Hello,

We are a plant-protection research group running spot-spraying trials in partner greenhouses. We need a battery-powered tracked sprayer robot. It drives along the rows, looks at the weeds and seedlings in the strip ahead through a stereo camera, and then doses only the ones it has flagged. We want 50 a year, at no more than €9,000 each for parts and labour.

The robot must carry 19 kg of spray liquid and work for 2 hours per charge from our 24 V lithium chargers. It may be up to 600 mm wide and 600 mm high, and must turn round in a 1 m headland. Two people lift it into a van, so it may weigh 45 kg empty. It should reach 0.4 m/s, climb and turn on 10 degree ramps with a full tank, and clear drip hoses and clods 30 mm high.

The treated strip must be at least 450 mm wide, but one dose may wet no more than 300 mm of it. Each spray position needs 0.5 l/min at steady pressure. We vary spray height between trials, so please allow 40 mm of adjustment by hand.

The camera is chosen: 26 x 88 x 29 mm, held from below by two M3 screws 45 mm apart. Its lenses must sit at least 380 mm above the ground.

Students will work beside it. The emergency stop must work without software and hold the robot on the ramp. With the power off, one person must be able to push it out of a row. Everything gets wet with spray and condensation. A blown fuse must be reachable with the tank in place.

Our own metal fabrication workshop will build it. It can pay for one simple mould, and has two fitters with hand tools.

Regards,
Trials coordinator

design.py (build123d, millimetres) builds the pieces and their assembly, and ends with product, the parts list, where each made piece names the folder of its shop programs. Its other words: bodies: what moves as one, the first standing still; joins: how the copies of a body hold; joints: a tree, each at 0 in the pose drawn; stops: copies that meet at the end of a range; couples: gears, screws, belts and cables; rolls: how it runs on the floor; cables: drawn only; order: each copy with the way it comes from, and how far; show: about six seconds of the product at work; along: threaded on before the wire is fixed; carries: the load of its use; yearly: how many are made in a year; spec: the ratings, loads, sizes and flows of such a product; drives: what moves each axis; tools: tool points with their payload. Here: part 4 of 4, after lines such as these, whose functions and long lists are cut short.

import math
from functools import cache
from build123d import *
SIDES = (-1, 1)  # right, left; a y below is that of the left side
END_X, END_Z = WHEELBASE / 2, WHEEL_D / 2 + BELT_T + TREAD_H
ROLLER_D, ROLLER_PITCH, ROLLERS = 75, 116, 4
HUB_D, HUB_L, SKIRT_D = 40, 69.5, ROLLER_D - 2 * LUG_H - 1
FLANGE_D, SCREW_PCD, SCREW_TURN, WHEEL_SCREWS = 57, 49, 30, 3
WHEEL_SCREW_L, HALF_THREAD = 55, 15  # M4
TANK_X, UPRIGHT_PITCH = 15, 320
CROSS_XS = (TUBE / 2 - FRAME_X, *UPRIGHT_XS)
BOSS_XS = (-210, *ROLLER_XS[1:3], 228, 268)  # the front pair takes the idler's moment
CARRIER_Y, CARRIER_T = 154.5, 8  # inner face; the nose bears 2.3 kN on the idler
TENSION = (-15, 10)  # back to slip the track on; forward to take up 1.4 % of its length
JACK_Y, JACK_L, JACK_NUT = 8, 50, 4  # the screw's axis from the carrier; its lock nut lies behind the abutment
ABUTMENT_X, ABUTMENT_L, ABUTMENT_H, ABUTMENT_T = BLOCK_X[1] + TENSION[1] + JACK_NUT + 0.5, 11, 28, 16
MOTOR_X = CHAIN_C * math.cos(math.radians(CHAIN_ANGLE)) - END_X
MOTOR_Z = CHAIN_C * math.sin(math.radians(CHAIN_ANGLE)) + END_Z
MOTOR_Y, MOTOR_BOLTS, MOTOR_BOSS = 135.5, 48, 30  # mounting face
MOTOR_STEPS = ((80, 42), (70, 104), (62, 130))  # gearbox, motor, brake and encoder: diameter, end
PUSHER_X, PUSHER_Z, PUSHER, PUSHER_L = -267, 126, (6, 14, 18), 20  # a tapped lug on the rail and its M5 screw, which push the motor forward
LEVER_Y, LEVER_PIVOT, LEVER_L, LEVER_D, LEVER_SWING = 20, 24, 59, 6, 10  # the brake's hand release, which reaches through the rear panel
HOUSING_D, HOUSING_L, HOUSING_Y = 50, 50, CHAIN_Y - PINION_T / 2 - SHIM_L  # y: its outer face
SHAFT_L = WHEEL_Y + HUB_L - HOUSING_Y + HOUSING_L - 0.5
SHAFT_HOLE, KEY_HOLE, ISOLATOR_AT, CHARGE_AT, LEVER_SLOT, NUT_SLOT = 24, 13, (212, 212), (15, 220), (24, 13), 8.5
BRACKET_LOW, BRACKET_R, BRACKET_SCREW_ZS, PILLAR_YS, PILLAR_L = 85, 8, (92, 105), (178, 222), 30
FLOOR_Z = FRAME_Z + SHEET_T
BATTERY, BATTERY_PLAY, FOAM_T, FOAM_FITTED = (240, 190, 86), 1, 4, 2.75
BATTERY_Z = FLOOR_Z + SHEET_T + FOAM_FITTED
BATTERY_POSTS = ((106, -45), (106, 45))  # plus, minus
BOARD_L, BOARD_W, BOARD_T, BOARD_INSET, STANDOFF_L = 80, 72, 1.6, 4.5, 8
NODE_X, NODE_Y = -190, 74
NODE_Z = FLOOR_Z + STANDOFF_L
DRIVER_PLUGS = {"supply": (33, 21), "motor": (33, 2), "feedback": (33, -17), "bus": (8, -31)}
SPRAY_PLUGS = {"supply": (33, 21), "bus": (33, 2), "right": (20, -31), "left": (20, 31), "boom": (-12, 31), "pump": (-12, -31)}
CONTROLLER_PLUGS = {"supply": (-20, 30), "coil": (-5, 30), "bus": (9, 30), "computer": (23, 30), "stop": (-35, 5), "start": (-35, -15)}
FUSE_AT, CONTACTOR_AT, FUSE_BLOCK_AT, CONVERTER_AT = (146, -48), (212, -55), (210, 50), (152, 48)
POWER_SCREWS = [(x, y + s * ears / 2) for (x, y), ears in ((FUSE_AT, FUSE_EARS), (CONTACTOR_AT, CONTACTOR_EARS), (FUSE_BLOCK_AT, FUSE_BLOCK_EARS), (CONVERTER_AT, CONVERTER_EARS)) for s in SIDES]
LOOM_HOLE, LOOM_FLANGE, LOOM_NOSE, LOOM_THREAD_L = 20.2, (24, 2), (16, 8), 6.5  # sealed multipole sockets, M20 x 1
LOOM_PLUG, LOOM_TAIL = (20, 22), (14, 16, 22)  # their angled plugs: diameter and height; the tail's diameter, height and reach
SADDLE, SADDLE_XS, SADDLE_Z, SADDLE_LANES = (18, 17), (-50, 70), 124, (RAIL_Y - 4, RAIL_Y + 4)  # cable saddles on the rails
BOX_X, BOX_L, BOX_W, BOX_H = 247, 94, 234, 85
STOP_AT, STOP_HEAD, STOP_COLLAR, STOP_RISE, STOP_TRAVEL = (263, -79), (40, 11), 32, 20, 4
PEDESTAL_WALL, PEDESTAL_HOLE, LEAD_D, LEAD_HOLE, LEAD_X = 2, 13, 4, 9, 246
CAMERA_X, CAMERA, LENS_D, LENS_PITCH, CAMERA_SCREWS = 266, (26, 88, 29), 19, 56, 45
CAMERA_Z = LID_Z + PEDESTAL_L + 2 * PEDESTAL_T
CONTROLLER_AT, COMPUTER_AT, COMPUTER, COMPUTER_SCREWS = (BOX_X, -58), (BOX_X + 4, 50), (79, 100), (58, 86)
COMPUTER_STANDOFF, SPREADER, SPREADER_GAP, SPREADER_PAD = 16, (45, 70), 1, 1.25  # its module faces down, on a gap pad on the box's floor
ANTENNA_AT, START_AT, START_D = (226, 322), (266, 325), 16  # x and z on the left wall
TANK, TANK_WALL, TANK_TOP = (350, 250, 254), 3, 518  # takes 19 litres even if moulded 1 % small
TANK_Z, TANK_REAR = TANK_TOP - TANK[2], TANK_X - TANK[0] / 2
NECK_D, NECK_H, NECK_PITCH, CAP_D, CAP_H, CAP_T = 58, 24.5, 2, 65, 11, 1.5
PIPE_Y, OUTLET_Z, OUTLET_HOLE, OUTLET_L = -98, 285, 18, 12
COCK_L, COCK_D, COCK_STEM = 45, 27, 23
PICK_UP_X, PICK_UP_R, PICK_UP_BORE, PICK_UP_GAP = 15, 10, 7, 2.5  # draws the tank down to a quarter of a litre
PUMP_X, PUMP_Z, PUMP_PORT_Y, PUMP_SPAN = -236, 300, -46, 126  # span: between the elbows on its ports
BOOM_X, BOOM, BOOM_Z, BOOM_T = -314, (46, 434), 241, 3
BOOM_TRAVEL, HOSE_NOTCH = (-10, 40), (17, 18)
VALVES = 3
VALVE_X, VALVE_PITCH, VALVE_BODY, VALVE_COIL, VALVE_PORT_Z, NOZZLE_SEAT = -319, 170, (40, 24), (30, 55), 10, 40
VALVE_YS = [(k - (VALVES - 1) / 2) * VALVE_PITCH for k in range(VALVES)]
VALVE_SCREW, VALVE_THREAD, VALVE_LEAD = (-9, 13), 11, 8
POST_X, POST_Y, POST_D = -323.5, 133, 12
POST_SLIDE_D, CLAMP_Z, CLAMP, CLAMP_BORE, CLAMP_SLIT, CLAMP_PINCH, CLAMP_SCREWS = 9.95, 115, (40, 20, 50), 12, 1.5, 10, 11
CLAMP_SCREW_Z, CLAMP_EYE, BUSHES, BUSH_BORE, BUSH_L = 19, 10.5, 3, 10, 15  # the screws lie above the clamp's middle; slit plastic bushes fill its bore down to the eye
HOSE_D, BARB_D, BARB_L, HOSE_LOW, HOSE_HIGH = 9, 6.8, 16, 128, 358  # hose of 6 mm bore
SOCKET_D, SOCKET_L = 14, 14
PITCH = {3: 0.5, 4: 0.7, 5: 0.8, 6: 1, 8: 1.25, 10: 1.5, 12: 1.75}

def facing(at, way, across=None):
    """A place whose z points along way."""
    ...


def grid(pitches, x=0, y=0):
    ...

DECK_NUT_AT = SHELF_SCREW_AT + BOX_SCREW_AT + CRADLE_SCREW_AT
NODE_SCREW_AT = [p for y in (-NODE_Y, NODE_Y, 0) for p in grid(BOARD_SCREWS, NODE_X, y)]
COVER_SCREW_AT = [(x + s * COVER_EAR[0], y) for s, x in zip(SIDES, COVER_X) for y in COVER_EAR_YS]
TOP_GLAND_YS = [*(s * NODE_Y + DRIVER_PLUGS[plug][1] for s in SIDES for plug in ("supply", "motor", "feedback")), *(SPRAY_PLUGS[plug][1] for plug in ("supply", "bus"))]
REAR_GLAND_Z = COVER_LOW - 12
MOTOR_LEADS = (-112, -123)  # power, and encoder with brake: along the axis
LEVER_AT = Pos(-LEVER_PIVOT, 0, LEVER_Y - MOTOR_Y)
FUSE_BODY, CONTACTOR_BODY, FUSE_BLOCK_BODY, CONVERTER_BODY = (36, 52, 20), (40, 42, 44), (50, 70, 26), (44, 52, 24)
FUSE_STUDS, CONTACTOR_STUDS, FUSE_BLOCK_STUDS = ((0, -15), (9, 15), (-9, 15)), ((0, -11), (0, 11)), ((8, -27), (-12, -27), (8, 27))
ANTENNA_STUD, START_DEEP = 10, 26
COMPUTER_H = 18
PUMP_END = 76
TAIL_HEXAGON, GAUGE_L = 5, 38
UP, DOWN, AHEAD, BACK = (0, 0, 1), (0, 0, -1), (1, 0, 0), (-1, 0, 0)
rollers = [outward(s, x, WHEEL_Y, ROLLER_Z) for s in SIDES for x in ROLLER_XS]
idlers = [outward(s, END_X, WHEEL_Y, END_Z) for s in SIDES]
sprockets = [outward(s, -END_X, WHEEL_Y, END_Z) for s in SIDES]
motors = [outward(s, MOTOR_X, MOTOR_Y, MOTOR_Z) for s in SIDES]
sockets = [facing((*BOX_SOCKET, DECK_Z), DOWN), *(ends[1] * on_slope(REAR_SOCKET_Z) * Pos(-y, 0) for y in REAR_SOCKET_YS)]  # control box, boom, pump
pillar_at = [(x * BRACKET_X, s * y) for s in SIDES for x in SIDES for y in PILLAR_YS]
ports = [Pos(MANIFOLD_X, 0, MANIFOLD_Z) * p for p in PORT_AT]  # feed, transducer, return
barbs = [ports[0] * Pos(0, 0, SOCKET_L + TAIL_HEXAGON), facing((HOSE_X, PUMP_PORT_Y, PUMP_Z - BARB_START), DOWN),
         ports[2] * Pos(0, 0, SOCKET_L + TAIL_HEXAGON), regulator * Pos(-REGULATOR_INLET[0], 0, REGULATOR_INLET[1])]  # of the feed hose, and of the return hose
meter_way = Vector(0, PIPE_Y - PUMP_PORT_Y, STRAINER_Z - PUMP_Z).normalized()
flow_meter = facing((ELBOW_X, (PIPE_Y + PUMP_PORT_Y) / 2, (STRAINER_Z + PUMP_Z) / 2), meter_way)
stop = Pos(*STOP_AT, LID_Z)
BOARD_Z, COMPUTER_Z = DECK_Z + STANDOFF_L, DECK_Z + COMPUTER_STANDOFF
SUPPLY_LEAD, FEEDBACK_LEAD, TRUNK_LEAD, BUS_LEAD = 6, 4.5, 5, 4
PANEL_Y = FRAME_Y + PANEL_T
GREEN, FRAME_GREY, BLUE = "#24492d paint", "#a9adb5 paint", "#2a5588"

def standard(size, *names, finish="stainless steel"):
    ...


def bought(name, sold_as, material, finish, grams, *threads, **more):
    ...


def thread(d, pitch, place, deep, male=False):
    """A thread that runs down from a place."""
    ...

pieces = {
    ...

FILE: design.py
    **bought("Fender stud", "weld stud M5 x 10, ISO 13918 PT, aluminium", "aluminium 5052-H32", "aluminium", 0.5, thread(5, 0.8, (0, 0, 10), 9, male=True)),
    **bought("Fender pillar", "hexagon standoff M5 x 30, female-female, 8 across flats, aluminium", "aluminium", "aluminium", 3.5,
             thread(5, 0.8, (0, 0, PILLAR_L), 12), thread(5, 0.8, facing((0, 0, 0), DOWN), 12)),

    **standard("ISO4762 M3x8", "Board screw", "Camera screw"), **standard("ISO4762 M3x10", "Cover screw"),
    **standard("ISO4762 M4x8", "Driver plate screw"),
    **standard("ISO4762 M4x10", "Power screw", "Lid screw", "Pedestal screw"),
    **standard("ISO4762 M4x12", "Shelf screw", "Pump screw", "Clamp screw", "Valve screw"),
    **standard("ISO4762 M4x16", "Abutment screw"), **standard("ISO4762 M4x20", "Pinch screw"), **standard(f"ISO4762 M4x{WHEEL_SCREW_L}", "Wheel screw"),
    **standard("ISO4762 M5x8", "Pan bolt"), **standard("ISO4762 M5x10", "Restraint screw"), **standard("ISO4762 M5x16", "Panel screw"),
    **standard("ISO4762 M6x12", "Motor bolt", "Bumper bolt"), **standard("ISO4762 M6x16", "Strap bolt"),
    **standard("ISO4762 M8x20", "Shaft screw"), **standard(f"ISO4017 M5x{PUSHER_L}", "Pusher screw"),
    **standard("ISO7380 M4x8", "Corner screw"), **standard("ISO7380 M4x10", "Box screw"),
    **standard("ISO7380 M5x12", "Fender screw", "Boom screw"), **standard("ISO7380 M6x16", "Mount bolt"),
    **standard("ISO10642 M5x12", "Bracket screw"), **standard("ISO10642 M8x20", "Carrier bolt"),
    **standard("ISO10642 M4x8", "Deck screw", finish=GREEN), **standard("ISO10642 M4x45", "Pipe clamp screw", finish=GREEN), **standard("ISO10642 M4x12", "Post screw", "Cradle screw"),
    **standard("ISO4026 M5x5", "Sprocket set screw"),
    **standard("ISO4035 M5", "Pusher nut"), **standard("ISO4035 M8", "Jack nut"), **standard("ISO10511 M4", "Pipe clamp nut"), **standard("ISO7040 M12", "Axle nut"),
    **standard("ISO7089 M6", "Mount washer"), **standard("ISO7089 M12", "Axle washer"), **standard("DIN6799 8", "Post clip"),
    **standard("CLINCH M4", "Pan clinch nut", "Driver plate clinch nut", "Corner clinch nut", "Deck clinch nut", "Lid clinch nut"),
    **standard("CLINCH M5", "Restraint clinch nut", "Pan nut"), **standard("CLINCH M6", "Strap clinch nut", "Mount clinch nut"),
    **standard(f"STANDOFF M3x{STANDOFF_L}", "Standoff"), **standard(f"STANDOFF M3x{COMPUTER_STANDOFF}", "Computer standoff"),
}


def copies(name, count, first=1):
    return [f"{name}-{first + k}" for k in range(count)]


def of(number, *names, each=1):
    """The copies of those pieces that belong to one side or one wheel; both count from 1."""
    return [copy for name in names for copy in copies(name, each, each * (number - 1) + 1)]


def joined(how, first, second):
    """Each copy of the first with its share of the second."""
    first, second = ([c] if isinstance(c, str) else c for c in (first, second))
    return [[a, second[k * len(second) // len(first)], how] for k, a in enumerate(first)]


def put(what, way=UP, travel=30):
    """way is a direction, or a list of moves from the place outward."""
    return {"put": [what] if isinstance(what, str) else what, **({"path": way} if isinstance(way, list) else {"from": list(way), "travel": travel})}


def fitted(name, way, travel, first, *steps):
    """Built aside, starting with first, and then put in as one."""
    return [{"group": name, "steps": [{"put": [first] if isinstance(first, str) else first}, *steps]}, put(f"@{name}", way, travel)]


def hinge(name, at, on="frame", axis=(0, 1, 0), **more):
    return {"name": name, "type": "hinge", "on": on, "moves": name, "at": list(at), "axis": list(axis), **more}


def slide(name, at, axis, travel, **more):
    return {"name": name, "type": "slide", "on": "frame", "moves": name, "at": list(at), "axis": list(axis), "range": list(travel), **more}


HANDS = [(1, "right", -1), (2, "left", 1)]  # number, name, sign of y
FREE_WHEELS = len(rollers + idlers)
JACK_LEAD = PITCH[8] / 360
bodies, joints, stops, couples, drives = {"frame": copies("Side rail", 2)}, [], [], [], []

for n, hand, s in HANDS:
    drive, motor, release, tensioner, jack, idler = (f"{hand} {name}" for name in ("drive", "motor", "brake release", "tensioner", "jack", "idler"))
    sprocket, track, carrier = f"Sprocket outer half-{n}", f"Track-{n}", f"{hand.title()} carrier-1"
    bodies[drive] = (of(n, "Drive shaft", "Drive hub", "Sprocket inner half", "Sprocket outer half", "Cross pin", "Chain sprocket", "Sprocket key", "Sprocket set screw", "Shaft spacer", "Shaft washer", "Shaft screw")
                     + of(n, "Shaft bearing inner ring", "Shaft shim", each=2) + of(FREE_WHEELS + n, "Wheel screw", each=WHEEL_SCREWS))
    bodies[motor] = of(n, "Gearmotor shaft") + of(2 + n, "Chain sprocket", "Sprocket key", "Sprocket set screw")
    bodies[release] = of(n, "Brake lever")
    # The motor's slide, which sets the chain, stands clamped and is no joint here
    joints += [hinge(drive, sprockets[n - 1].position), hinge(motor, motors[n - 1].position),
               hinge(release, (motors[n - 1] * LEVER_AT).position, axis=(0, 0, -s), range=[0, LEVER_SWING], holds_by=of(n, "Gearmotor", "Brake lever"))]
    couples += [{"follows": motor, "drive": drive, "between": [f"Chain sprocket-{2 + n}", f"Chain sprocket-{n}"], "belt": f"Chain-{n}"}]
    drives += [{"joint": drive, "by": of(n, "Gearmotor", "Gearmotor shaft"), "rated": 10.5, "peak": 16.5, "speed": 500, "brake": True}]

    for k in range(ROLLERS):
        w, roller = ROLLERS * (n - 1) + k + 1, f"{hand} roller {k + 1}"
        bodies[roller] = of(w, "Roller hub", "Roller inner half", "Roller outer half", "Circlip", "Bearing outer ring", "Near bearing outer ring") + of(w, "Wheel screw", each=WHEEL_SCREWS)
        joints += [hinge(roller, rollers[w - 1].position)]
        couples += [{"follows": roller, "drive": drive, "between": [f"Roller outer half-{w}", sprocket], "belt": track}]

    w = len(rollers) + n
    bodies[tensioner] = of(n, "Tension block", "Idler axle", "Idler collar", "Idler spacer") + of(w, "Bearing inner ring", "Near bearing inner ring")
    bodies[jack] = of(n, "Jack screw", "Jack nut")
    bodies[idler] = of(n, "Idler hub", "Idler inner half", "Idler outer half") + of(w, "Circlip", "Bearing outer ring", "Near bearing outer ring") + of(w, "Wheel screw", each=WHEEL_SCREWS)
    jack_at = (END_X + ABUTMENT_X, s * (CARRIER_Y - JACK_Y), END_Z)
    # Axle and jack nut are slackened to set the track and then tightened again; here they move with block and screw
    joints += [slide(tensioner, jack_at, AHEAD, TENSION, holds_by=[f"Idler collar-{n}", carrier]),
               hinge(jack, jack_at, axis=BACK, range=[t / JACK_LEAD for t in TENSION], holds_by=of(n, "Jack nut", "Abutment")),
               hinge(idler, idlers[n - 1].position, on=tensioner)]
    stops += [{"joint": tensioner, "at": t, "between": [f"Tension block-{n}", carrier]} for t in TENSION]
    couples += [{"follows": tensioner, "drive": jack, "ratio": JACK_LEAD, "between": of(n, "Tension block", "Jack screw")},
                {"follows": idler, "drive": drive, "between": [f"Idler outer half-{n}", sprocket], "belt": track}]

MANIFOLD = ["Manifold tube-1", *copies("Manifold plug", 2), *copies("Port socket", len(ports)), *of(1, "Tee nipple", "Riser", "Riser plug", "Valve stem", each=VALVES)]
bodies["boom"] = ["Boom plate-1", "Transducer-1", "Hose clamp-1", "Hose clamp-3", *MANIFOLD, *of(1, "Boom post", "Boom screw", "Post clip", "Hose tail", each=2),
                  *of(1, "Pipe clamp half", "Pipe clamp screw", "Pipe clamp nut", each=4),
                  *of(1, "Solenoid valve", "Coil cover", "Nozzle", "Nozzle nut", each=VALVES), *copies("Valve screw", 2 * VALVES)]
bodies.update({"stop button": ["Stop button head-1"], "shut-off": ["Shut-off handle-1"], "filler cap": ["Filler cap-1"]})
joints += [slide("boom", (POST_X, -POST_Y, CLAMP_Z), UP, BOOM_TRAVEL, holds_by=[f"Clamp bush-{BUSHES}", "Boom post-1"]),
           slide("stop button", stop.position, DOWN, (0, STOP_TRAVEL), holds_by=["Stop button body-1", "Stop button head-1"]),
           hinge("shut-off", (TANK_REAR - OUTLET_L - COCK_STEM, PIPE_Y, OUTLET_Z), axis=UP, range=[0, 90], holds_by=["Shut-off valve-1", "Shut-off handle-1"]),
           {"name": "filler cap", "type": "screw", "on": "frame", "moves": "filler cap", "at": [TANK_X, 0, TANK_TOP], "axis": list(UP), "pitch": NECK_PITCH,
            "range": [0, 360 * CAP_H / NECK_PITCH], "comes_out": True}]
stops += [{"joint": "boom", "at": BOOM_TRAVEL[0], "between": ["Boom post-1", f"Clamp bush-{BUSHES}"]}, {"joint": "boom", "at": BOOM_TRAVEL[1], "between": ["Post clip-1", "Boom clamp-1"]}]

RAILS, UPRIGHTS = copies("Side rail", 2), copies("Upright", 4)
BAY_STANDOFFS = copies("Standoff", len(NODE_SCREW_AT + COVER_SCREW_AT))
BOX_STANDOFFS = copies("Standoff", 4, len(BAY_STANDOFFS) + 1) + copies("Computer standoff", 4)
PAN_NUTS = copies("Pan clinch nut", len(POWER_SCREWS)) + copies("Restraint clinch nut", 4)
DRIVER_NUTS, FRONT_PAN_NUTS = copies("Driver plate clinch nut", 2) + copies("Pan nut", 2), copies("Pan nut", 2, 3)
DECK_NUTS = copies("Deck clinch nut", len(DECK_NUT_AT)) + copies("Strap clinch nut", 4)
FREE_HUBS = copies("Roller hub", len(rollers)) + copies("Idler hub", 2)
# Screws without a locknut get medium thread-locker, pipe threads a sealant; neither is listed
joins = [
    *[j for rail in RAILS for j in joined("weld", copies("Cross member", len(CROSS_XS)), rail)],
    *[j for name, count in (("Upright", 4), ("Rail cap", 2), ("Boom lug", 2), ("Carrier boss", 2 * len(BOSS_XS)), ("Motor lug", 2), ("Pusher lug", 2)) for j in joined("weld", copies(name, count), RAILS)],
    *joined("weld", copies("Upright cap", 4), UPRIGHTS), *joined("weld", UPRIGHTS, 2 * copies("Top beam", 2)),
    *joined("weld", copies("Bearing hanger", 4), ["Cross member-1", RAILS[0], "Cross member-1", RAILS[1]]), *joined("weld", copies("Bearing hanger", 4), copies("Bearing housing", 2)),
    *joined("weld", copies("Bumper stub", 2), "Bumper bar-1"), *joined("press", copies("Bumper cap", 2), "Bumper bar-1"),
    *joined("weld", ["Pedestal foot-1", "Camera shelf-1"], "Pedestal post-1"),
    *joined("weld", copies("Fender stud", len(pillar_at)), copies("Fender", 2)), *joined("weld", [*copies("Tank outlet", 2), "Filler neck-1"], "Tank-1"),
    *joined("press", copies("Bearing outer ring", FREE_WHEELS), FREE_HUBS), *joined("press", copies("Near bearing outer ring", FREE_WHEELS), FREE_HUBS),
    *joined("press", copies("Shaft bearing outer ring", 4), copies("Bearing housing", 2)), *joined("press", copies("Cross pin", 2), copies("Drive hub", 2)),
    *joined("clamp", [f"Clamp bush-{n * BUSHES}" for n, _, _ in HANDS], copies("Boom clamp", 2)), *joined("clamp", copies("Pipe clamp half", 2, 3), "Manifold tube-1"),
    *joined("press", PAN_NUTS + FRONT_PAN_NUTS, "Belly pan-1"), *joined("press", DECK_NUTS, "Top plate-1"), *joined("press", copies("Lid clinch nut", 4), "Box lid-1"),
    *joined("press", copies("Corner clinch nut", 4), ["Front panel-1", "Rear panel-1"]),
    *joined("press", copies("Mount clinch nut", 4), copies("Motor plate", 2)), *joined("crimp", copies("Rivet nut", 8), UPRIGHTS),
    *joined("press", BAY_STANDOFFS + DRIVER_NUTS, "Driver plate-1"), *joined("press", BOX_STANDOFFS, "Control box-1"),
    *joined("glue", "Battery cushion-1", "Battery tray-1"), *joined("glue", copies("Restraint pad", 2), copies("Battery restraint", 2)),
    *joined("glue", copies("Strap pad", 2), copies("Tank strap", 2)), *joined("glue", "Lid gasket-1", "Box lid-1"), *joined("glue", "Tank mat-1", "Top plate-1"),
    *joined("glue", copies("Cable saddle", 4), RAILS), *joined("glue", [*copies("Heat pad", 2), "Cover gasket-1"], "Driver plate-1"), *joined("glue", "Computer pad-1", "Control box-1"),
    *joined("crimp", copies("Hose clamp", 4), ["Hose tail-1", "Barb elbow-1", "Hose tail-2", "Regulator-1"]),
    # The manifold is silver-soldered by torch
    *joined("solder", copies("Port socket", len(ports)) + copies("Manifold plug", 2) + copies("Tee nipple", VALVES), "Manifold tube-1"),
    *[j for name in ("Tee nipple", "Riser plug", "Valve stem") for j in joined("solder", copies(name, VALVES), copies("Riser", VALVES))],
    # Push-in fittings: a collet grips the pipe and an O-ring seals it. They go on by hand and can be released; drawn as a tight bore
    *joined("press", ["Shut-off valve-1", "Strainer-1"], "Suction pipe-1"), *joined("press", ["Strainer-1", "Union elbow-1"], "Link pipe-1"),
    *joined("press", ["Union elbow-1", "Stem elbow-1"], "Flow meter-1"), *joined("press", ["Stem elbow-1", "Barb elbow-1"], "Pump head-1"),
    *joined("press", copies("Solenoid valve", VALVES), copies("Valve stem", VALVES)),
]


def wheel_steps(kind, spacer, n, w, out, back):
    """The steps that build a free wheel on its axle; n counts its kind, w all the wheels."""
    near, far = of(w, "Near bearing outer ring", "Near bearing inner ring"), of(w, "Bearing outer ring", "Bearing inner ring")
    return [f"{kind} hub-{n}", put(far, back, HUB_L), put(of(n, spacer), back, HUB_L), put(near, back), put(of(w, "Circlip"), back),
            put(of(n, f"{kind} outer half"), out, 40), put(of(n, f"{kind} inner half"), back, 40), put(of(w, "Wheel screw", each=WHEEL_SCREWS), back, 70),
            put(of(n, f"{kind} axle"), out, 120), put(of(n, f"{kind} collar"), back, 50)]


def side_steps(n, hand, s):
    """Motor, side panel, track unit, drive, fender and track of one side."""
    out, back, own = (0, s, 0), (0, -s, 0), range(ROLLERS * (n - 1) + 1, ROLLERS * n + 1)
    return [
        *fitted(f"{hand} motor unit", UP, 150, f"Motor plate-{n}", put(of(n, "Mount clinch nut", each=2), back),
                put(of(n, "Gearmotor", "Gearmotor shaft", "Brake lever"), back, 50), put(of(n, "Motor bolt", each=4), out)),
        put(of(n, "Mount washer", each=2), out), put(of(n, "Mount bolt", each=2), out),
        *fitted(f"{hand} pusher", [(-8.5, 0, 0), (0, 0, 40)], None, f"Pusher screw-{n}", put(of(n, "Pusher nut"), AHEAD)),
        *([put("Right panel-1", out, 40)] if s < 0 else fitted("left panel", out, 60, "Left panel-1", put(["Isolator-1", "Charge socket-1"], out, 45), put(["Isolator nut-1", "Charge socket nut-1"], back, 45))),
        put(of(n, "Panel screw", each=4), out),
        *fitted(f"{hand} track unit", out, 60, f"{hand.title()} carrier-1", put(of(n, "Fender bracket", each=2), [(0, -s * 10, 0), (0, 0, 60)]), put(of(n, "Bracket screw", each=4), out),
                put(of(n, "Tension block"), back), put(of(n, "Abutment"), back), put(of(n, "Abutment screw", each=2), out), put(of(n, "Jack nut"), back), put(of(n, "Jack screw"), AHEAD, JACK_L + 5),
                *[step for w in own for step in fitted(f"roller {w}", out, 100, *wheel_steps("Roller", "Bearing spacer", w, w, out, back))],
                put(of(n, "Axle washer", each=ROLLERS), back), put(of(n, "Axle nut", each=ROLLERS), back)),
        put(of(n, "Carrier bolt", each=len(BOSS_XS)), out),
        *fitted(f"{hand} idler wheel", out, 100, *wheel_steps("Idler", "Idler spacer", n, len(rollers) + n, out, back)),
        put(of(2 * n - 1, "Housing circlip"), back), put(of(2 * n, "Housing circlip"), out),
        put(of(2 * n - 1, "Shaft bearing outer ring", "Shaft bearing inner ring"), back), put(of(n, "Shaft spacer"), out, HOUSING_L), put(of(2 * n, "Shaft bearing outer ring", "Shaft bearing inner ring"), out),
        *fitted(f"{hand} drive shaft", out, SHAFT_L, f"Drive shaft-{n}", put(of(n, "Drive hub"), out, HUB_L + 5), put(of(n, "Cross pin"), AHEAD, FLANGE_D + 5),
                put(of(n, "Sprocket outer half"), out, 60), put(of(n, "Sprocket inner half"), back, 130), put(of(FREE_WHEELS + n, "Wheel screw", each=WHEEL_SCREWS), back, 130),
                put(of(2 * n, "Shaft shim"), back, 100), put(of(n, "Sprocket key"), AHEAD), put(of(n, "Chain sprocket"), back, 100), put(of(n, "Sprocket set screw"), (0, 0, -s)), put(of(2 * n - 1, "Shaft shim"), back, 70)),
        put(of(n, "Shaft washer"), back), put(of(n, "Shaft screw"), back),
        put(of(2 + n, "Sprocket key"), BACK), put(of(2 + n, "Chain sprocket"), out), put(of(2 + n, "Sprocket set screw"), (0, 0, s)),
        {"put": of(n, "Chain"), "in_place": "wound"},  # endless: it is slipped over the drive wheel, and goes on with the upper sprocket
        *fitted(f"{hand} fender", out, 120, f"Fender-{n}", put(of(n, "Fender stud", each=4), DOWN), put(of(n, "Fender pillar", each=4), DOWN)),
        put(of(n, "Fender screw", each=4), DOWN, 15),
        {"put": of(n, "Track"), "in_place": "wound"},  # endless: it is slipped over the wheels with the idler drawn back
    ]


RIGHT, LEFT = (0, -1, 0), (0, 1, 0)
OFF_SLOPE = Plane(sockets[1]).z_dir
order = [
    {"put": RAILS[:1]}, put(copies("Cross member", len(CROSS_XS)), LEFT), put(RAILS[1], LEFT),
    *[put(of(n, "Carrier boss", each=len(BOSS_XS)), (0, s, 0), 40) for n, _, s in HANDS],
    put(copies("Rail cap", 2), AHEAD), put(copies("Boom lug", 2), BACK), put(copies("Bearing hanger", 4), DOWN), put(copies("Bearing housing", 2), DOWN, 40),
    put(UPRIGHTS), put(copies("Top beam", 2)), put(copies("Upright cap", 4)), put(copies("Motor lug", 2) + copies("Pusher lug", 2)),
    *[put(of(n, "Rivet nut", each=4), (0, s, 0)) for n, _, s in HANDS], put(copies("Cable saddle", 4)),
    *fitted("bumper", UP, 30, "Bumper bar-1", put(copies("Bumper stub", 2), BACK), put("Bumper cap-1", RIGHT), put("Bumper cap-2", LEFT)), put(copies("Bumper bolt", 2), DOWN, 50),
    *[step for n, hand, _ in HANDS for step in fitted(f"{hand} boom clamp", BACK, 30, f"Boom clamp-{n}", *[put(bush, UP, CLAMP[2]) for bush in of(n, "Clamp bush", each=BUSHES)])],
    put(copies("Clamp screw", 4), AHEAD, 14),

    *fitted("belly pan", [(0, 0, 25), (600, 0, 0)], None, "Belly pan-1", put(PAN_NUTS, DOWN), put(FRONT_PAN_NUTS)), put(copies("Pan bolt", 2, 3), DOWN, 50),
    put(["Main fuse-1", "Contactor-1", "Fuse block-1", "Converter-1"], UP, 60), put(copies("Power screw", len(POWER_SCREWS))),
    *[step for hand in HANDS for step in side_steps(*hand)],
    *fitted("driver plate", [(130, 0, 0), (0, 0, 150)], None, "Driver plate-1", put(BAY_STANDOFFS, DOWN), put(DRIVER_NUTS), put([*copies("Heat pad", 2), "Cover gasket-1"]),
            put([*copies("Motor driver", 2), "Spray board-1"]), put(copies("Board screw", len(NODE_SCREW_AT))),
            *fitted("driver cover", UP, 50, "Driver cover-1", put(copies("Cover gland", len(TOP_GLAND_YS))), put(copies("Cover gland nut", len(TOP_GLAND_YS)), DOWN),
                    put(copies("Cover gland", 2, len(TOP_GLAND_YS) + 1), BACK), put(copies("Cover gland nut", 2, len(TOP_GLAND_YS) + 1), AHEAD)),
            put(copies("Cover screw", len(COVER_SCREW_AT)), UP, 50)),
    put(copies("Driver plate screw", 2) + copies("Pan bolt", 2), DOWN, 50),
    *fitted("battery tray", UP, 150, "Battery tray-1", put("Battery cushion-1")), put("Battery-1", UP, 150),
    *[step for k in (1, 2) for step in fitted(f"restraint {k}", UP, 150, f"Battery restraint-{k}", put(f"Restraint pad-{k}", DOWN, 100))], put(copies("Restraint screw", 4)),
    *fitted("rear panel", BACK, 80, "Rear panel-1", *[put(of(2 + n, "Corner clinch nut"), (0, s, 0), 10) for n, _, s in HANDS],
            put(copies("Loom socket", 2, 2), OFF_SLOPE), put(copies("Loom socket nut", 2, 2), -OFF_SLOPE, 10)),
    *[put(of(2 * n - 1, "Corner screw"), (0, s, 0), 15) for n, _, s in HANDS],

    *fitted("top plate", UP, 30, "Top plate-1", put(DECK_NUTS, DOWN),
            *fitted("control box", UP, 30, "Control box-1", put(BOX_STANDOFFS, DOWN), put("Loom socket-1", DOWN), put("Loom socket nut-1"),
                    put(copies("Gland", 2), RIGHT), put(copies("Gland nut", 2), LEFT, 15), put("Antenna-1", LEFT), put("Antenna nut-1", RIGHT, 15)),
            put(copies("Box post", 4), UP, 100), put(copies("Post screw", 4), DOWN), put(copies("Box screw", 2), UP, 100)),
    put(copies("Deck screw", 4)), put("Loom plug-1", DOWN, 15),
    *fitted("front panel", AHEAD, 60, "Front panel-1", *[put(of(n, "Corner clinch nut"), (0, -s, 0), 10) for n, _, s in HANDS]),
    *[put(of(2 * n, "Corner screw"), (0, s, 0), 15) for n, _, s in HANDS],
    put("Computer pad-1", UP, 100), put(["Controller-1", "Computer-1"], UP, 100), put(copies("Board screw", len(BOX_STANDOFFS), len(NODE_SCREW_AT) + 1), UP, 100),
    put("Start button-1", LEFT), put("Start button nut-1", RIGHT),
    *fitted("box lid", UP, 70, "Box lid-1", put(copies("Lid clinch nut", 4), DOWN), put("Lid gasket-1", DOWN), put("Lead grommet-2"),
            put(["Stop button body-1", "Stop button head-1"]), put("Stop button nut-1", DOWN), put("Stop button contacts-1", DOWN),
            *fitted("pedestal", UP, 30, "Pedestal foot-1", put("Pedestal post-1"), put("Camera shelf-1"), put("Lead grommet-1"), put(["Camera-1", *copies("Lens", 2)]), put(copies("Camera screw", 2), DOWN, 15)),
            put(copies("Pedestal screw", 4), UP, 15)),
    put(copies("Lid screw", 4)),

    put(copies("Cradle bar", 2)), put(copies("Cradle screw", 4)), put("Tank mat-1"),
    *fitted("tank", UP, 120, "Tank-1", put("Filler neck-1"), put(copies("Tank outlet", 2), BACK), {"put": ["Pick-up-1"], "in_place": "threaded"},
            put(["Shut-off valve-1", "Shut-off handle-1"], BACK), put("Regulator-1", BACK), put("Hose clamp-4")),
    *[step for k in (1, 2) for step in fitted(f"strap {k}", UP, 300, f"Tank strap-{k}", put(f"Strap pad-{k}", DOWN, 270))], put(copies("Strap bolt", 4)), put("Filler cap-1"),
    *fitted("suction line", BACK, 60, "Strainer-1", put("Suction pipe-1", DOWN), put("Link pipe-1", AHEAD), put("Union elbow-1", AHEAD),
            put("Flow meter-1", -meter_way), put("Stem elbow-1", -meter_way)),
    *fitted("pump", BACK, 130, "Pump shelf-1", put(["Pump head-1", "Pump motor-1", "Pump switch-1", *copies("Pump foot", 4)]), put(copies("Pump screw", 4))),
    put(copies("Shelf screw", 4)),
    *fitted("boom", UP, 160, "Boom plate-1", put(copies("Boom post", 2), DOWN), put(copies("Boom screw", 2)),
            *fitted("manifold", [(0, 0, -4), (50, 0, 0)], None, "Manifold tube-1", put("Manifold plug-1", RIGHT), put("Manifold plug-2", LEFT), put(copies("Port socket", 2), DOWN), put("Port socket-3"),
                    put(copies("Tee nipple", VALVES), AHEAD), put(copies("Riser", VALVES), AHEAD), put(copies("Riser plug", VALVES), DOWN), put(copies("Valve stem", VALVES), BACK),
                    put(["Hose tail-1", "Transducer-1"], DOWN), put(copies("Pipe clamp half", 2))),
            put(copies("Pipe clamp half", 2, 3), DOWN), put(copies("Pipe clamp screw", 4), UP, 50), put(copies("Pipe clamp nut", 4), DOWN), put("Hose tail-2"),
            *[put(of(k + 1, "Solenoid valve", "Coil cover"), BACK, 50) for k in range(VALVES)], put(copies("Valve screw", 2 * VALVES), DOWN),
            *[step for k in range(1, VALVES + 1) for step in fitted(f"nozzle {k}", BACK, 30, f"Nozzle-{k}", put(of(k, "Nozzle nut"), AHEAD))],
            put("Hose clamp-1", DOWN), put("Hose clamp-3")),
    put(copies("Post clip", 2), BACK), put(copies("Pinch screw", 2), RIGHT), put(copies("Loom plug", 2, 2), OFF_SLOPE, 15),
    put("Barb elbow-1", BACK), put("Hose clamp-2", DOWN, 15),
]


def cable(d, finish, *corners, on_boom=0):
    """Straight runs between corners that are rounded to over three diameters; the first on_boom corners ride on the boom."""
    points = [Vector(c) for c in corners]
    ways = [(b - a).normalized() for a, b in zip(points, points[1:])]
    run = [(0, points[0], ways[0])]
    for k, (u, v) in enumerate(zip(ways, ways[1:]), 1):
        lead = 3.3 * d * math.tan(math.radians(u.get_angle(v)) / 2)
        run += [(k, points[k] - u * lead, u), (k, points[k] + v * lead, v)]
    run += [(len(ways), points[-1], ways[-1])]
    return {"d": d, "finish": f"{finish} rubber", "through": [["boom" if k < on_boom else "frame", [round(c, 2) for c in p], [round(c, 3) for c in way]] for k, p, way in run]}


def rise(terminal, z):
    """From a terminal straight up to z."""
    return [terminal, (*terminal[:2], z)]


def drop(terminal, z):
    return rise(terminal, z)[::-1]


def studs(at, body, places):
    return [(at[0] + x, at[1] + y, FLOOR_Z + body[2] + 8) for x, y in places]


def plugs(at, z, places):
    return {name: (at[0] + x, at[1] + y, z + BOARD_T) for name, (x, y) in places.items()}


def along_rail(s, lane):
    """Rearward through the saddles on a rail, clear of the battery and its screws."""
    return [(x, s * SADDLE_LANES[lane], SADDLE_Z) for x in (SADDLE_XS[1] + 36, SADDLE_XS[0] - 36)]


def point(place, *offset):
    return tuple((place * Pos(*offset)).position)


LANES = grid((5, 5))  # of four leads in one plug


def out_of_plug(socket, lane, reach):
    """Out of the tail of the plug on that socket, in one of four lanes."""
    x, z = LANES[lane]
    return [point(socket, x, -LOOM_TAIL[2] - y, LOOM_FLANGE[1] + LOOM_TAIL[1] + z) for y in (0, reach)]


def into_box(lane, z):
    """From the socket in the control box's floor up to z."""
    return rise(point(sockets[0], *LANES[lane], -LOOM_THREAD_L), z)


def trunk(plug, socket, high):
    """From the spray board through a rear gland, in a loop that lets the rear panel come off, to a socket in that panel."""
    (x, y, _), end = spray[plug], point(socket, 0, 0, -LOOM_THREAD_L)
    turn = point(socket, 0, 0, -LOOM_THREAD_L - 20)
    return cable(TRUNK_LEAD, "grey", (x, y, REAR_GLAND_Z), (turn[0], y, REAR_GLAND_Z), (turn[0], 1.15 * y, high), *drop(turn, high), end)


plus, minus = [(*p, BATTERY_Z + BATTERY[2] + 9) for p in BATTERY_POSTS]
fuse_in, fuse_out, fuse_charge = studs(FUSE_AT, FUSE_BODY, FUSE_STUDS)
contactor_in, contactor_out = studs(CONTACTOR_AT, CONTACTOR_BODY, CONTACTOR_STUDS)
switched, unswitched, negative = studs(FUSE_BLOCK_AT, FUSE_BLOCK_BODY, FUSE_BLOCK_STUDS)
ways_out = [(FUSE_BLOCK_AT[0] - 18, FUSE_BLOCK_AT[1] - 13 + 9 * k, FLOOR_Z + FUSE_BLOCK_BODY[2]) for k in range(5)]
coil = (CONTACTOR_AT[0] + 14, CONTACTOR_AT[1] + 14, FLOOR_Z + CONTACTOR_BODY[2])
converter_in, converter_out = [(CONVERTER_AT[0] - 20, CONVERTER_AT[1] + y, FLOOR_Z + CONVERTER_BODY[2]) for y in (0, 18)]
isolator = [(ISOLATOR_AT[0] + x, PANEL_Y - 36, ISOLATOR_AT[1] + z) for x, z in ((-5, 2), (5, 2), (0, -7))]
charge = [(CHARGE_AT[0] + x, PANEL_Y - 18, CHARGE_AT[1] + 2) for x in (-4, 4)]
right, left = drivers = [plugs((NODE_X, s * NODE_Y), NODE_Z, DRIVER_PLUGS) for s in SIDES]
spray, controller = plugs((NODE_X, 0), NODE_Z, SPRAY_PLUGS), plugs(CONTROLLER_AT, BOARD_Z, CONTROLLER_PLUGS)
computer = [(COMPUTER_AT[0] - 28, COMPUTER_AT[1] + y, COMPUTER_Z + COMPUTER_H) for y in (-27, -9, 9, 27)]
leads = [[(MOTOR_X + MOTOR_STEPS[2][0] / 2 + 3, s * (MOTOR_Y + z), MOTOR_Z) for z in MOTOR_LEADS] for s in SIDES]
meter = point(flow_meter, 0, 20, 0)
valve_leads = [(VALVE_X + VALVE_SCREW[0], y, BOOM_Z) for y in VALVE_YS]
gauge = point(ports[1], 0, 0, SOCKET_L + GAUGE_L)
hose_ends = [tuple(p.position) for p in barbs]
camera = (CAMERA_X - CAMERA[0] / 2 - 2, 0, CAMERA_Z + 22)

# Rails
#   24 V, 40 A: battery, main fuse, isolator, in 6 mm2. The charging socket has a 15 A fuse of its own at the battery, and 1.5 mm2.
#   24 V switched, 34 A: contactor to the fuse block's first bank; 15 A to each motor driver (2 x 1.5 mm2), 4 A to the spray board.
#   24 V unswitched, 7 A: isolator to the second bank, in 4 mm2; 5 A to the converter, 2 A to the controller.
#   RUN, 24 V, 0.8 A: from the controller's supply through the stop button's contacts, then by the bus lead through the switches of both brake levers, in series, and from there to both drivers and back to the contactor's coil.
#   12 V, 5 A: converter to the computer, which feeds the camera over USB. Each board makes its own 5 V and 3.3 V.
# Loads and inputs
#   Track motors (6.5 A): the motor driver's H-bridge, motor cable. A comparator on its shunt holds them to 10 A, at stall and on reversal too.
#   Brakes (0.3 A), their levers' switches and encoders: the same driver, feedback cable. Brake coil and bridge enable hang on RUN, which a motor that coasts cannot feed.
#   Pump (2 A) and three valves (0.2 A): low-side switches of the spray board, through the rear panel's two sockets. Flow meter and pressure transducer: its two inputs.
#   The meter watches the pump's delivery; the dose follows from each valve's open time at the regulator's 3 bar.
#   Stop button: opens RUN, so that the bridges let go, the brakes fall in and the contactor drops, with no program in between.
#   Start button with its lamp: the controller, which closes the contactor only after a press. Jobs and remote driving: the computer's radio, by the antenna.
#   CAN, with RUN in one lead: controller, spray board, and from there a short stub to each driver. The computer talks to the controller on a serial lead.
#   Leads end in keyed plugs or ring tags, whose housings go on after the glands; those on the boards aren't drawn
#   Two sockets on one board differ in series or number of poles, unless their pins are the same, so that no lead fits where it would do harm.
#   The rear panel's two sockets are alike and share only poles 1 (GND) and 3 (5 V), so that swapped plugs do no harm.
#   Boom: 2 transducer, 4 to 9 the valves, in pairs. Pump: 10 its 24 V, 11 its switched return, 12 the meter's pulses.
cables = [
    cable(5, "red", plus, *drop(fuse_in, plus[2])),
    cable(5, "red", *rise(fuse_out, isolator[0][2]), (isolator[0][0], 40, isolator[0][2]), isolator[0]),
    cable(5, "red", isolator[1], *drop(contactor_in, isolator[1][2])),
    cable(5, "red", *rise(contactor_out, 190), *drop(switched, 190)),

    cable(5, "black", minus, (150, 70, minus[2]), (180, 92, 185), *drop(negative, 185)),
    cable(4, "red", isolator[2], (isolator[2][0], 70, isolator[2][2]), *drop(unswitched, 196)),
    cable(3, "red", charge[0], (charge[0][0], 20, charge[0][2]), *drop(fuse_charge, charge[0][2])),
    cable(3, "black", charge[1], (charge[1][0], minus[1], charge[1][2]), minus),
    cable(SUPPLY_LEAD, "black", *rise(ways_out[4], 165), (150, 100, 165), *along_rail(1, 0), (-118, 108, 200), *drop(left["supply"], 200)),
    cable(TRUNK_LEAD, "black", *rise(ways_out[3], 174), (150, 112, 176), *along_rail(1, 1), (-120, 120, 222), (-130, 50, 222), *drop(spray["supply"], 222)),
    cable(SUPPLY_LEAD, "black", *rise(ways_out[0], 172), (128, 0, 172), (128, -100, 172), *along_rail(-1, 0), (-120, -106, 200), *drop(right["supply"], 200)),
    cable(4, "black", *rise(ways_out[1], 160), *drop(converter_in, 160)),

    cable(3.5, "black", *out_of_plug(sockets[0], 2, 20), *drop(ways_out[2], 232)),
    cable(4, "black", *out_of_plug(sockets[0], 0, 14), (190, 32, 228), *drop(converter_out, 228)),
    cable(3.5, "black", *out_of_plug(sockets[0], 3, 16), (232, 26, 200), *drop(coil, 200)),
    cable(BUS_LEAD, "grey", *out_of_plug(sockets[0], 1, 24), (262, 30, 225), (250, -40, 190), (245, -112, 160), (150, -112, 160), *along_rail(-1, 1), (-120, -118, 216), (-132, -30, 216), *drop(spray["bus"], 216)),
    cable(2, "black", *into_box(2, 290), *drop(controller["supply"], 290)),
    cable(2, "black", *into_box(3, 290), *drop(controller["coil"], 290)),
    cable(3, "grey", *into_box(1, 298), *drop(controller["bus"], 298)),
    cable(3, "black", *into_box(0, 310), *drop(computer[0], 310)),
    cable(4, "yellow", *rise(controller["stop"], 308), (STOP_AT[0] - 10, STOP_AT[1] + 9, 308)),
    cable(3, "grey", *rise(controller["start"], 336), (212, 20, 336), (START_AT[0], 60, START_AT[1]), (START_AT[0], BOX_W / 2 - START_DEEP, START_AT[1])),
    cable(3, "grey", *rise(controller["computer"], 318), *drop(computer[1], 318)),
    cable(LEAD_D, "black", camera, (LEAD_X, 0, CAMERA_Z + 6), (LEAD_X, 0, 328), *drop(computer[2], 324)),
    cable(2.5, "black", (ANTENNA_AT[0], BOX_W / 2 - ANTENNA_STUD, ANTENNA_AT[1]), *drop(computer[3], ANTENNA_AT[1])),

    *[cable(2.5, "grey", *rise(spray[hand], 143), *drop(driver["bus"], 143)) for (_, hand, _), driver in zip(HANDS, drivers)],
    cable(SUPPLY_LEAD, "black", leads[0][0], (-162, *leads[0][0][1:]), *drop(right["motor"], 222)),
    cable(SUPPLY_LEAD, "black", leads[1][0], (-162, *leads[1][0][1:]), (-162, 30, 233), *drop(left["motor"], 233)),
    cable(FEEDBACK_LEAD, "grey", leads[0][1], (-167, *leads[0][1][1:]), (-167, -20, 228), *drop(right["feedback"], 228)),
    cable(FEEDBACK_LEAD, "grey", leads[1][1], (-147, *leads[1][1][1:]), *drop(left["feedback"], 204)),
    trunk("boom", sockets[1], 222), trunk("pump", sockets[2], 234),

    # Outside the hull each lead hangs in a drip loop, and rises to its plug
    cable(5, "black", (PUMP_X, PUMP_END, PUMP_Z), (PUMP_X, PUMP_END + 18, PUMP_Z), (-286, 92, PUMP_Z), (-286, 90, 228), (-294, 90, 186), (-352, 94, 180), (-352, 102, 100), *out_of_plug(sockets[2], 0, 38)[::-1]),
    cable(3, "grey", meter, (meter[0], meter[1] + 20, meter[2] + 11), (-190, 50, 340), (-286, 82, 334), (-286, 83, 228), (-294, 83, 186), (-346, 86, 180), (-346, 90, 108), *out_of_plug(sockets[2], 3, 30)[::-1]),
    cable(3.5, "black", *rise(valve_leads[0], 224), (-334, -140, 224), (-338, 14, 224), (-350, 16, 96), *out_of_plug(sockets[1], 0, 40)[::-1], on_boom=4),
    cable(3.5, "black", *rise(valve_leads[1], 212), (-346, 4, 86), *out_of_plug(sockets[1], 2, 50)[::-1], on_boom=2),
    cable(3.5, "black", *rise(valve_leads[2], 224), (-334, 140, 224), (-338, 26, 224), (-350, 28, 106), *out_of_plug(sockets[1], 3, 30)[::-1], on_boom=4),
    cable(3, "grey", *rise(gauge, 132), (-330, -40, 114), (-330, 20, 118), *out_of_plug(sockets[1], 1, 20)[::-1], on_boom=2),

    cable(HOSE_D, BLUE, *rise(hose_ends[0], HOSE_LOW), *drop(hose_ends[1], HOSE_LOW), on_boom=2),
    cable(HOSE_D, BLUE, *rise(hose_ends[2], HOSE_HIGH), *drop(hose_ends[3], HOSE_HIGH), on_boom=2),
]

product = {
    "name": "Tracked spot-spraying robot",
    "yearly": 50,
    "pieces": pieces,
    "bodies": bodies,
    "joins": joins,
    "joints": joints,
    "stops": stops,
    "couples": couples,
    "rolls": {"along": list(AHEAD), "wheels": [[f"{hand} drive", f"Sprocket outer half-{n}"] for n, hand, _ in HANDS]},
    "drives": drives,
    "tools": [{"on": "Tank-1", "at": [TANK_X, 0, TANK_Z + TANK[2] / 2], "payload_kg": 19}],
    "carries": [{"on": ["Tank-1"], "newtons": 190}],
    "cables": cables,
    "order": order,
    "show": [{"move": {"boom": 35}, "seconds": 1}, {"move": {"roll": 600}, "seconds": 2.5}, {"move": {"boom": 0}, "seconds": 1}, {"move": {"roll": 0}, "seconds": 2}],
    "spec": {"grams": 35000,
             "volts": 24, "watts": 400, "run_hours": 2,  # 480 Wh at a mean 200 W
             "loads": [{"in": "Manifold tube-1", "bar": 6}],
             "flows": [{"of": "water", "bar": 4, "in": [TANK_REAR + PICK_UP_X, PIPE_Y, TANK_Z + TANK_WALL + PICK_UP_GAP + 1], "out": [VALVE_X - NOZZLE_SEAT - 7, 0, BOOM_Z + VALVE_PORT_Z], "bore": 4}]},
}
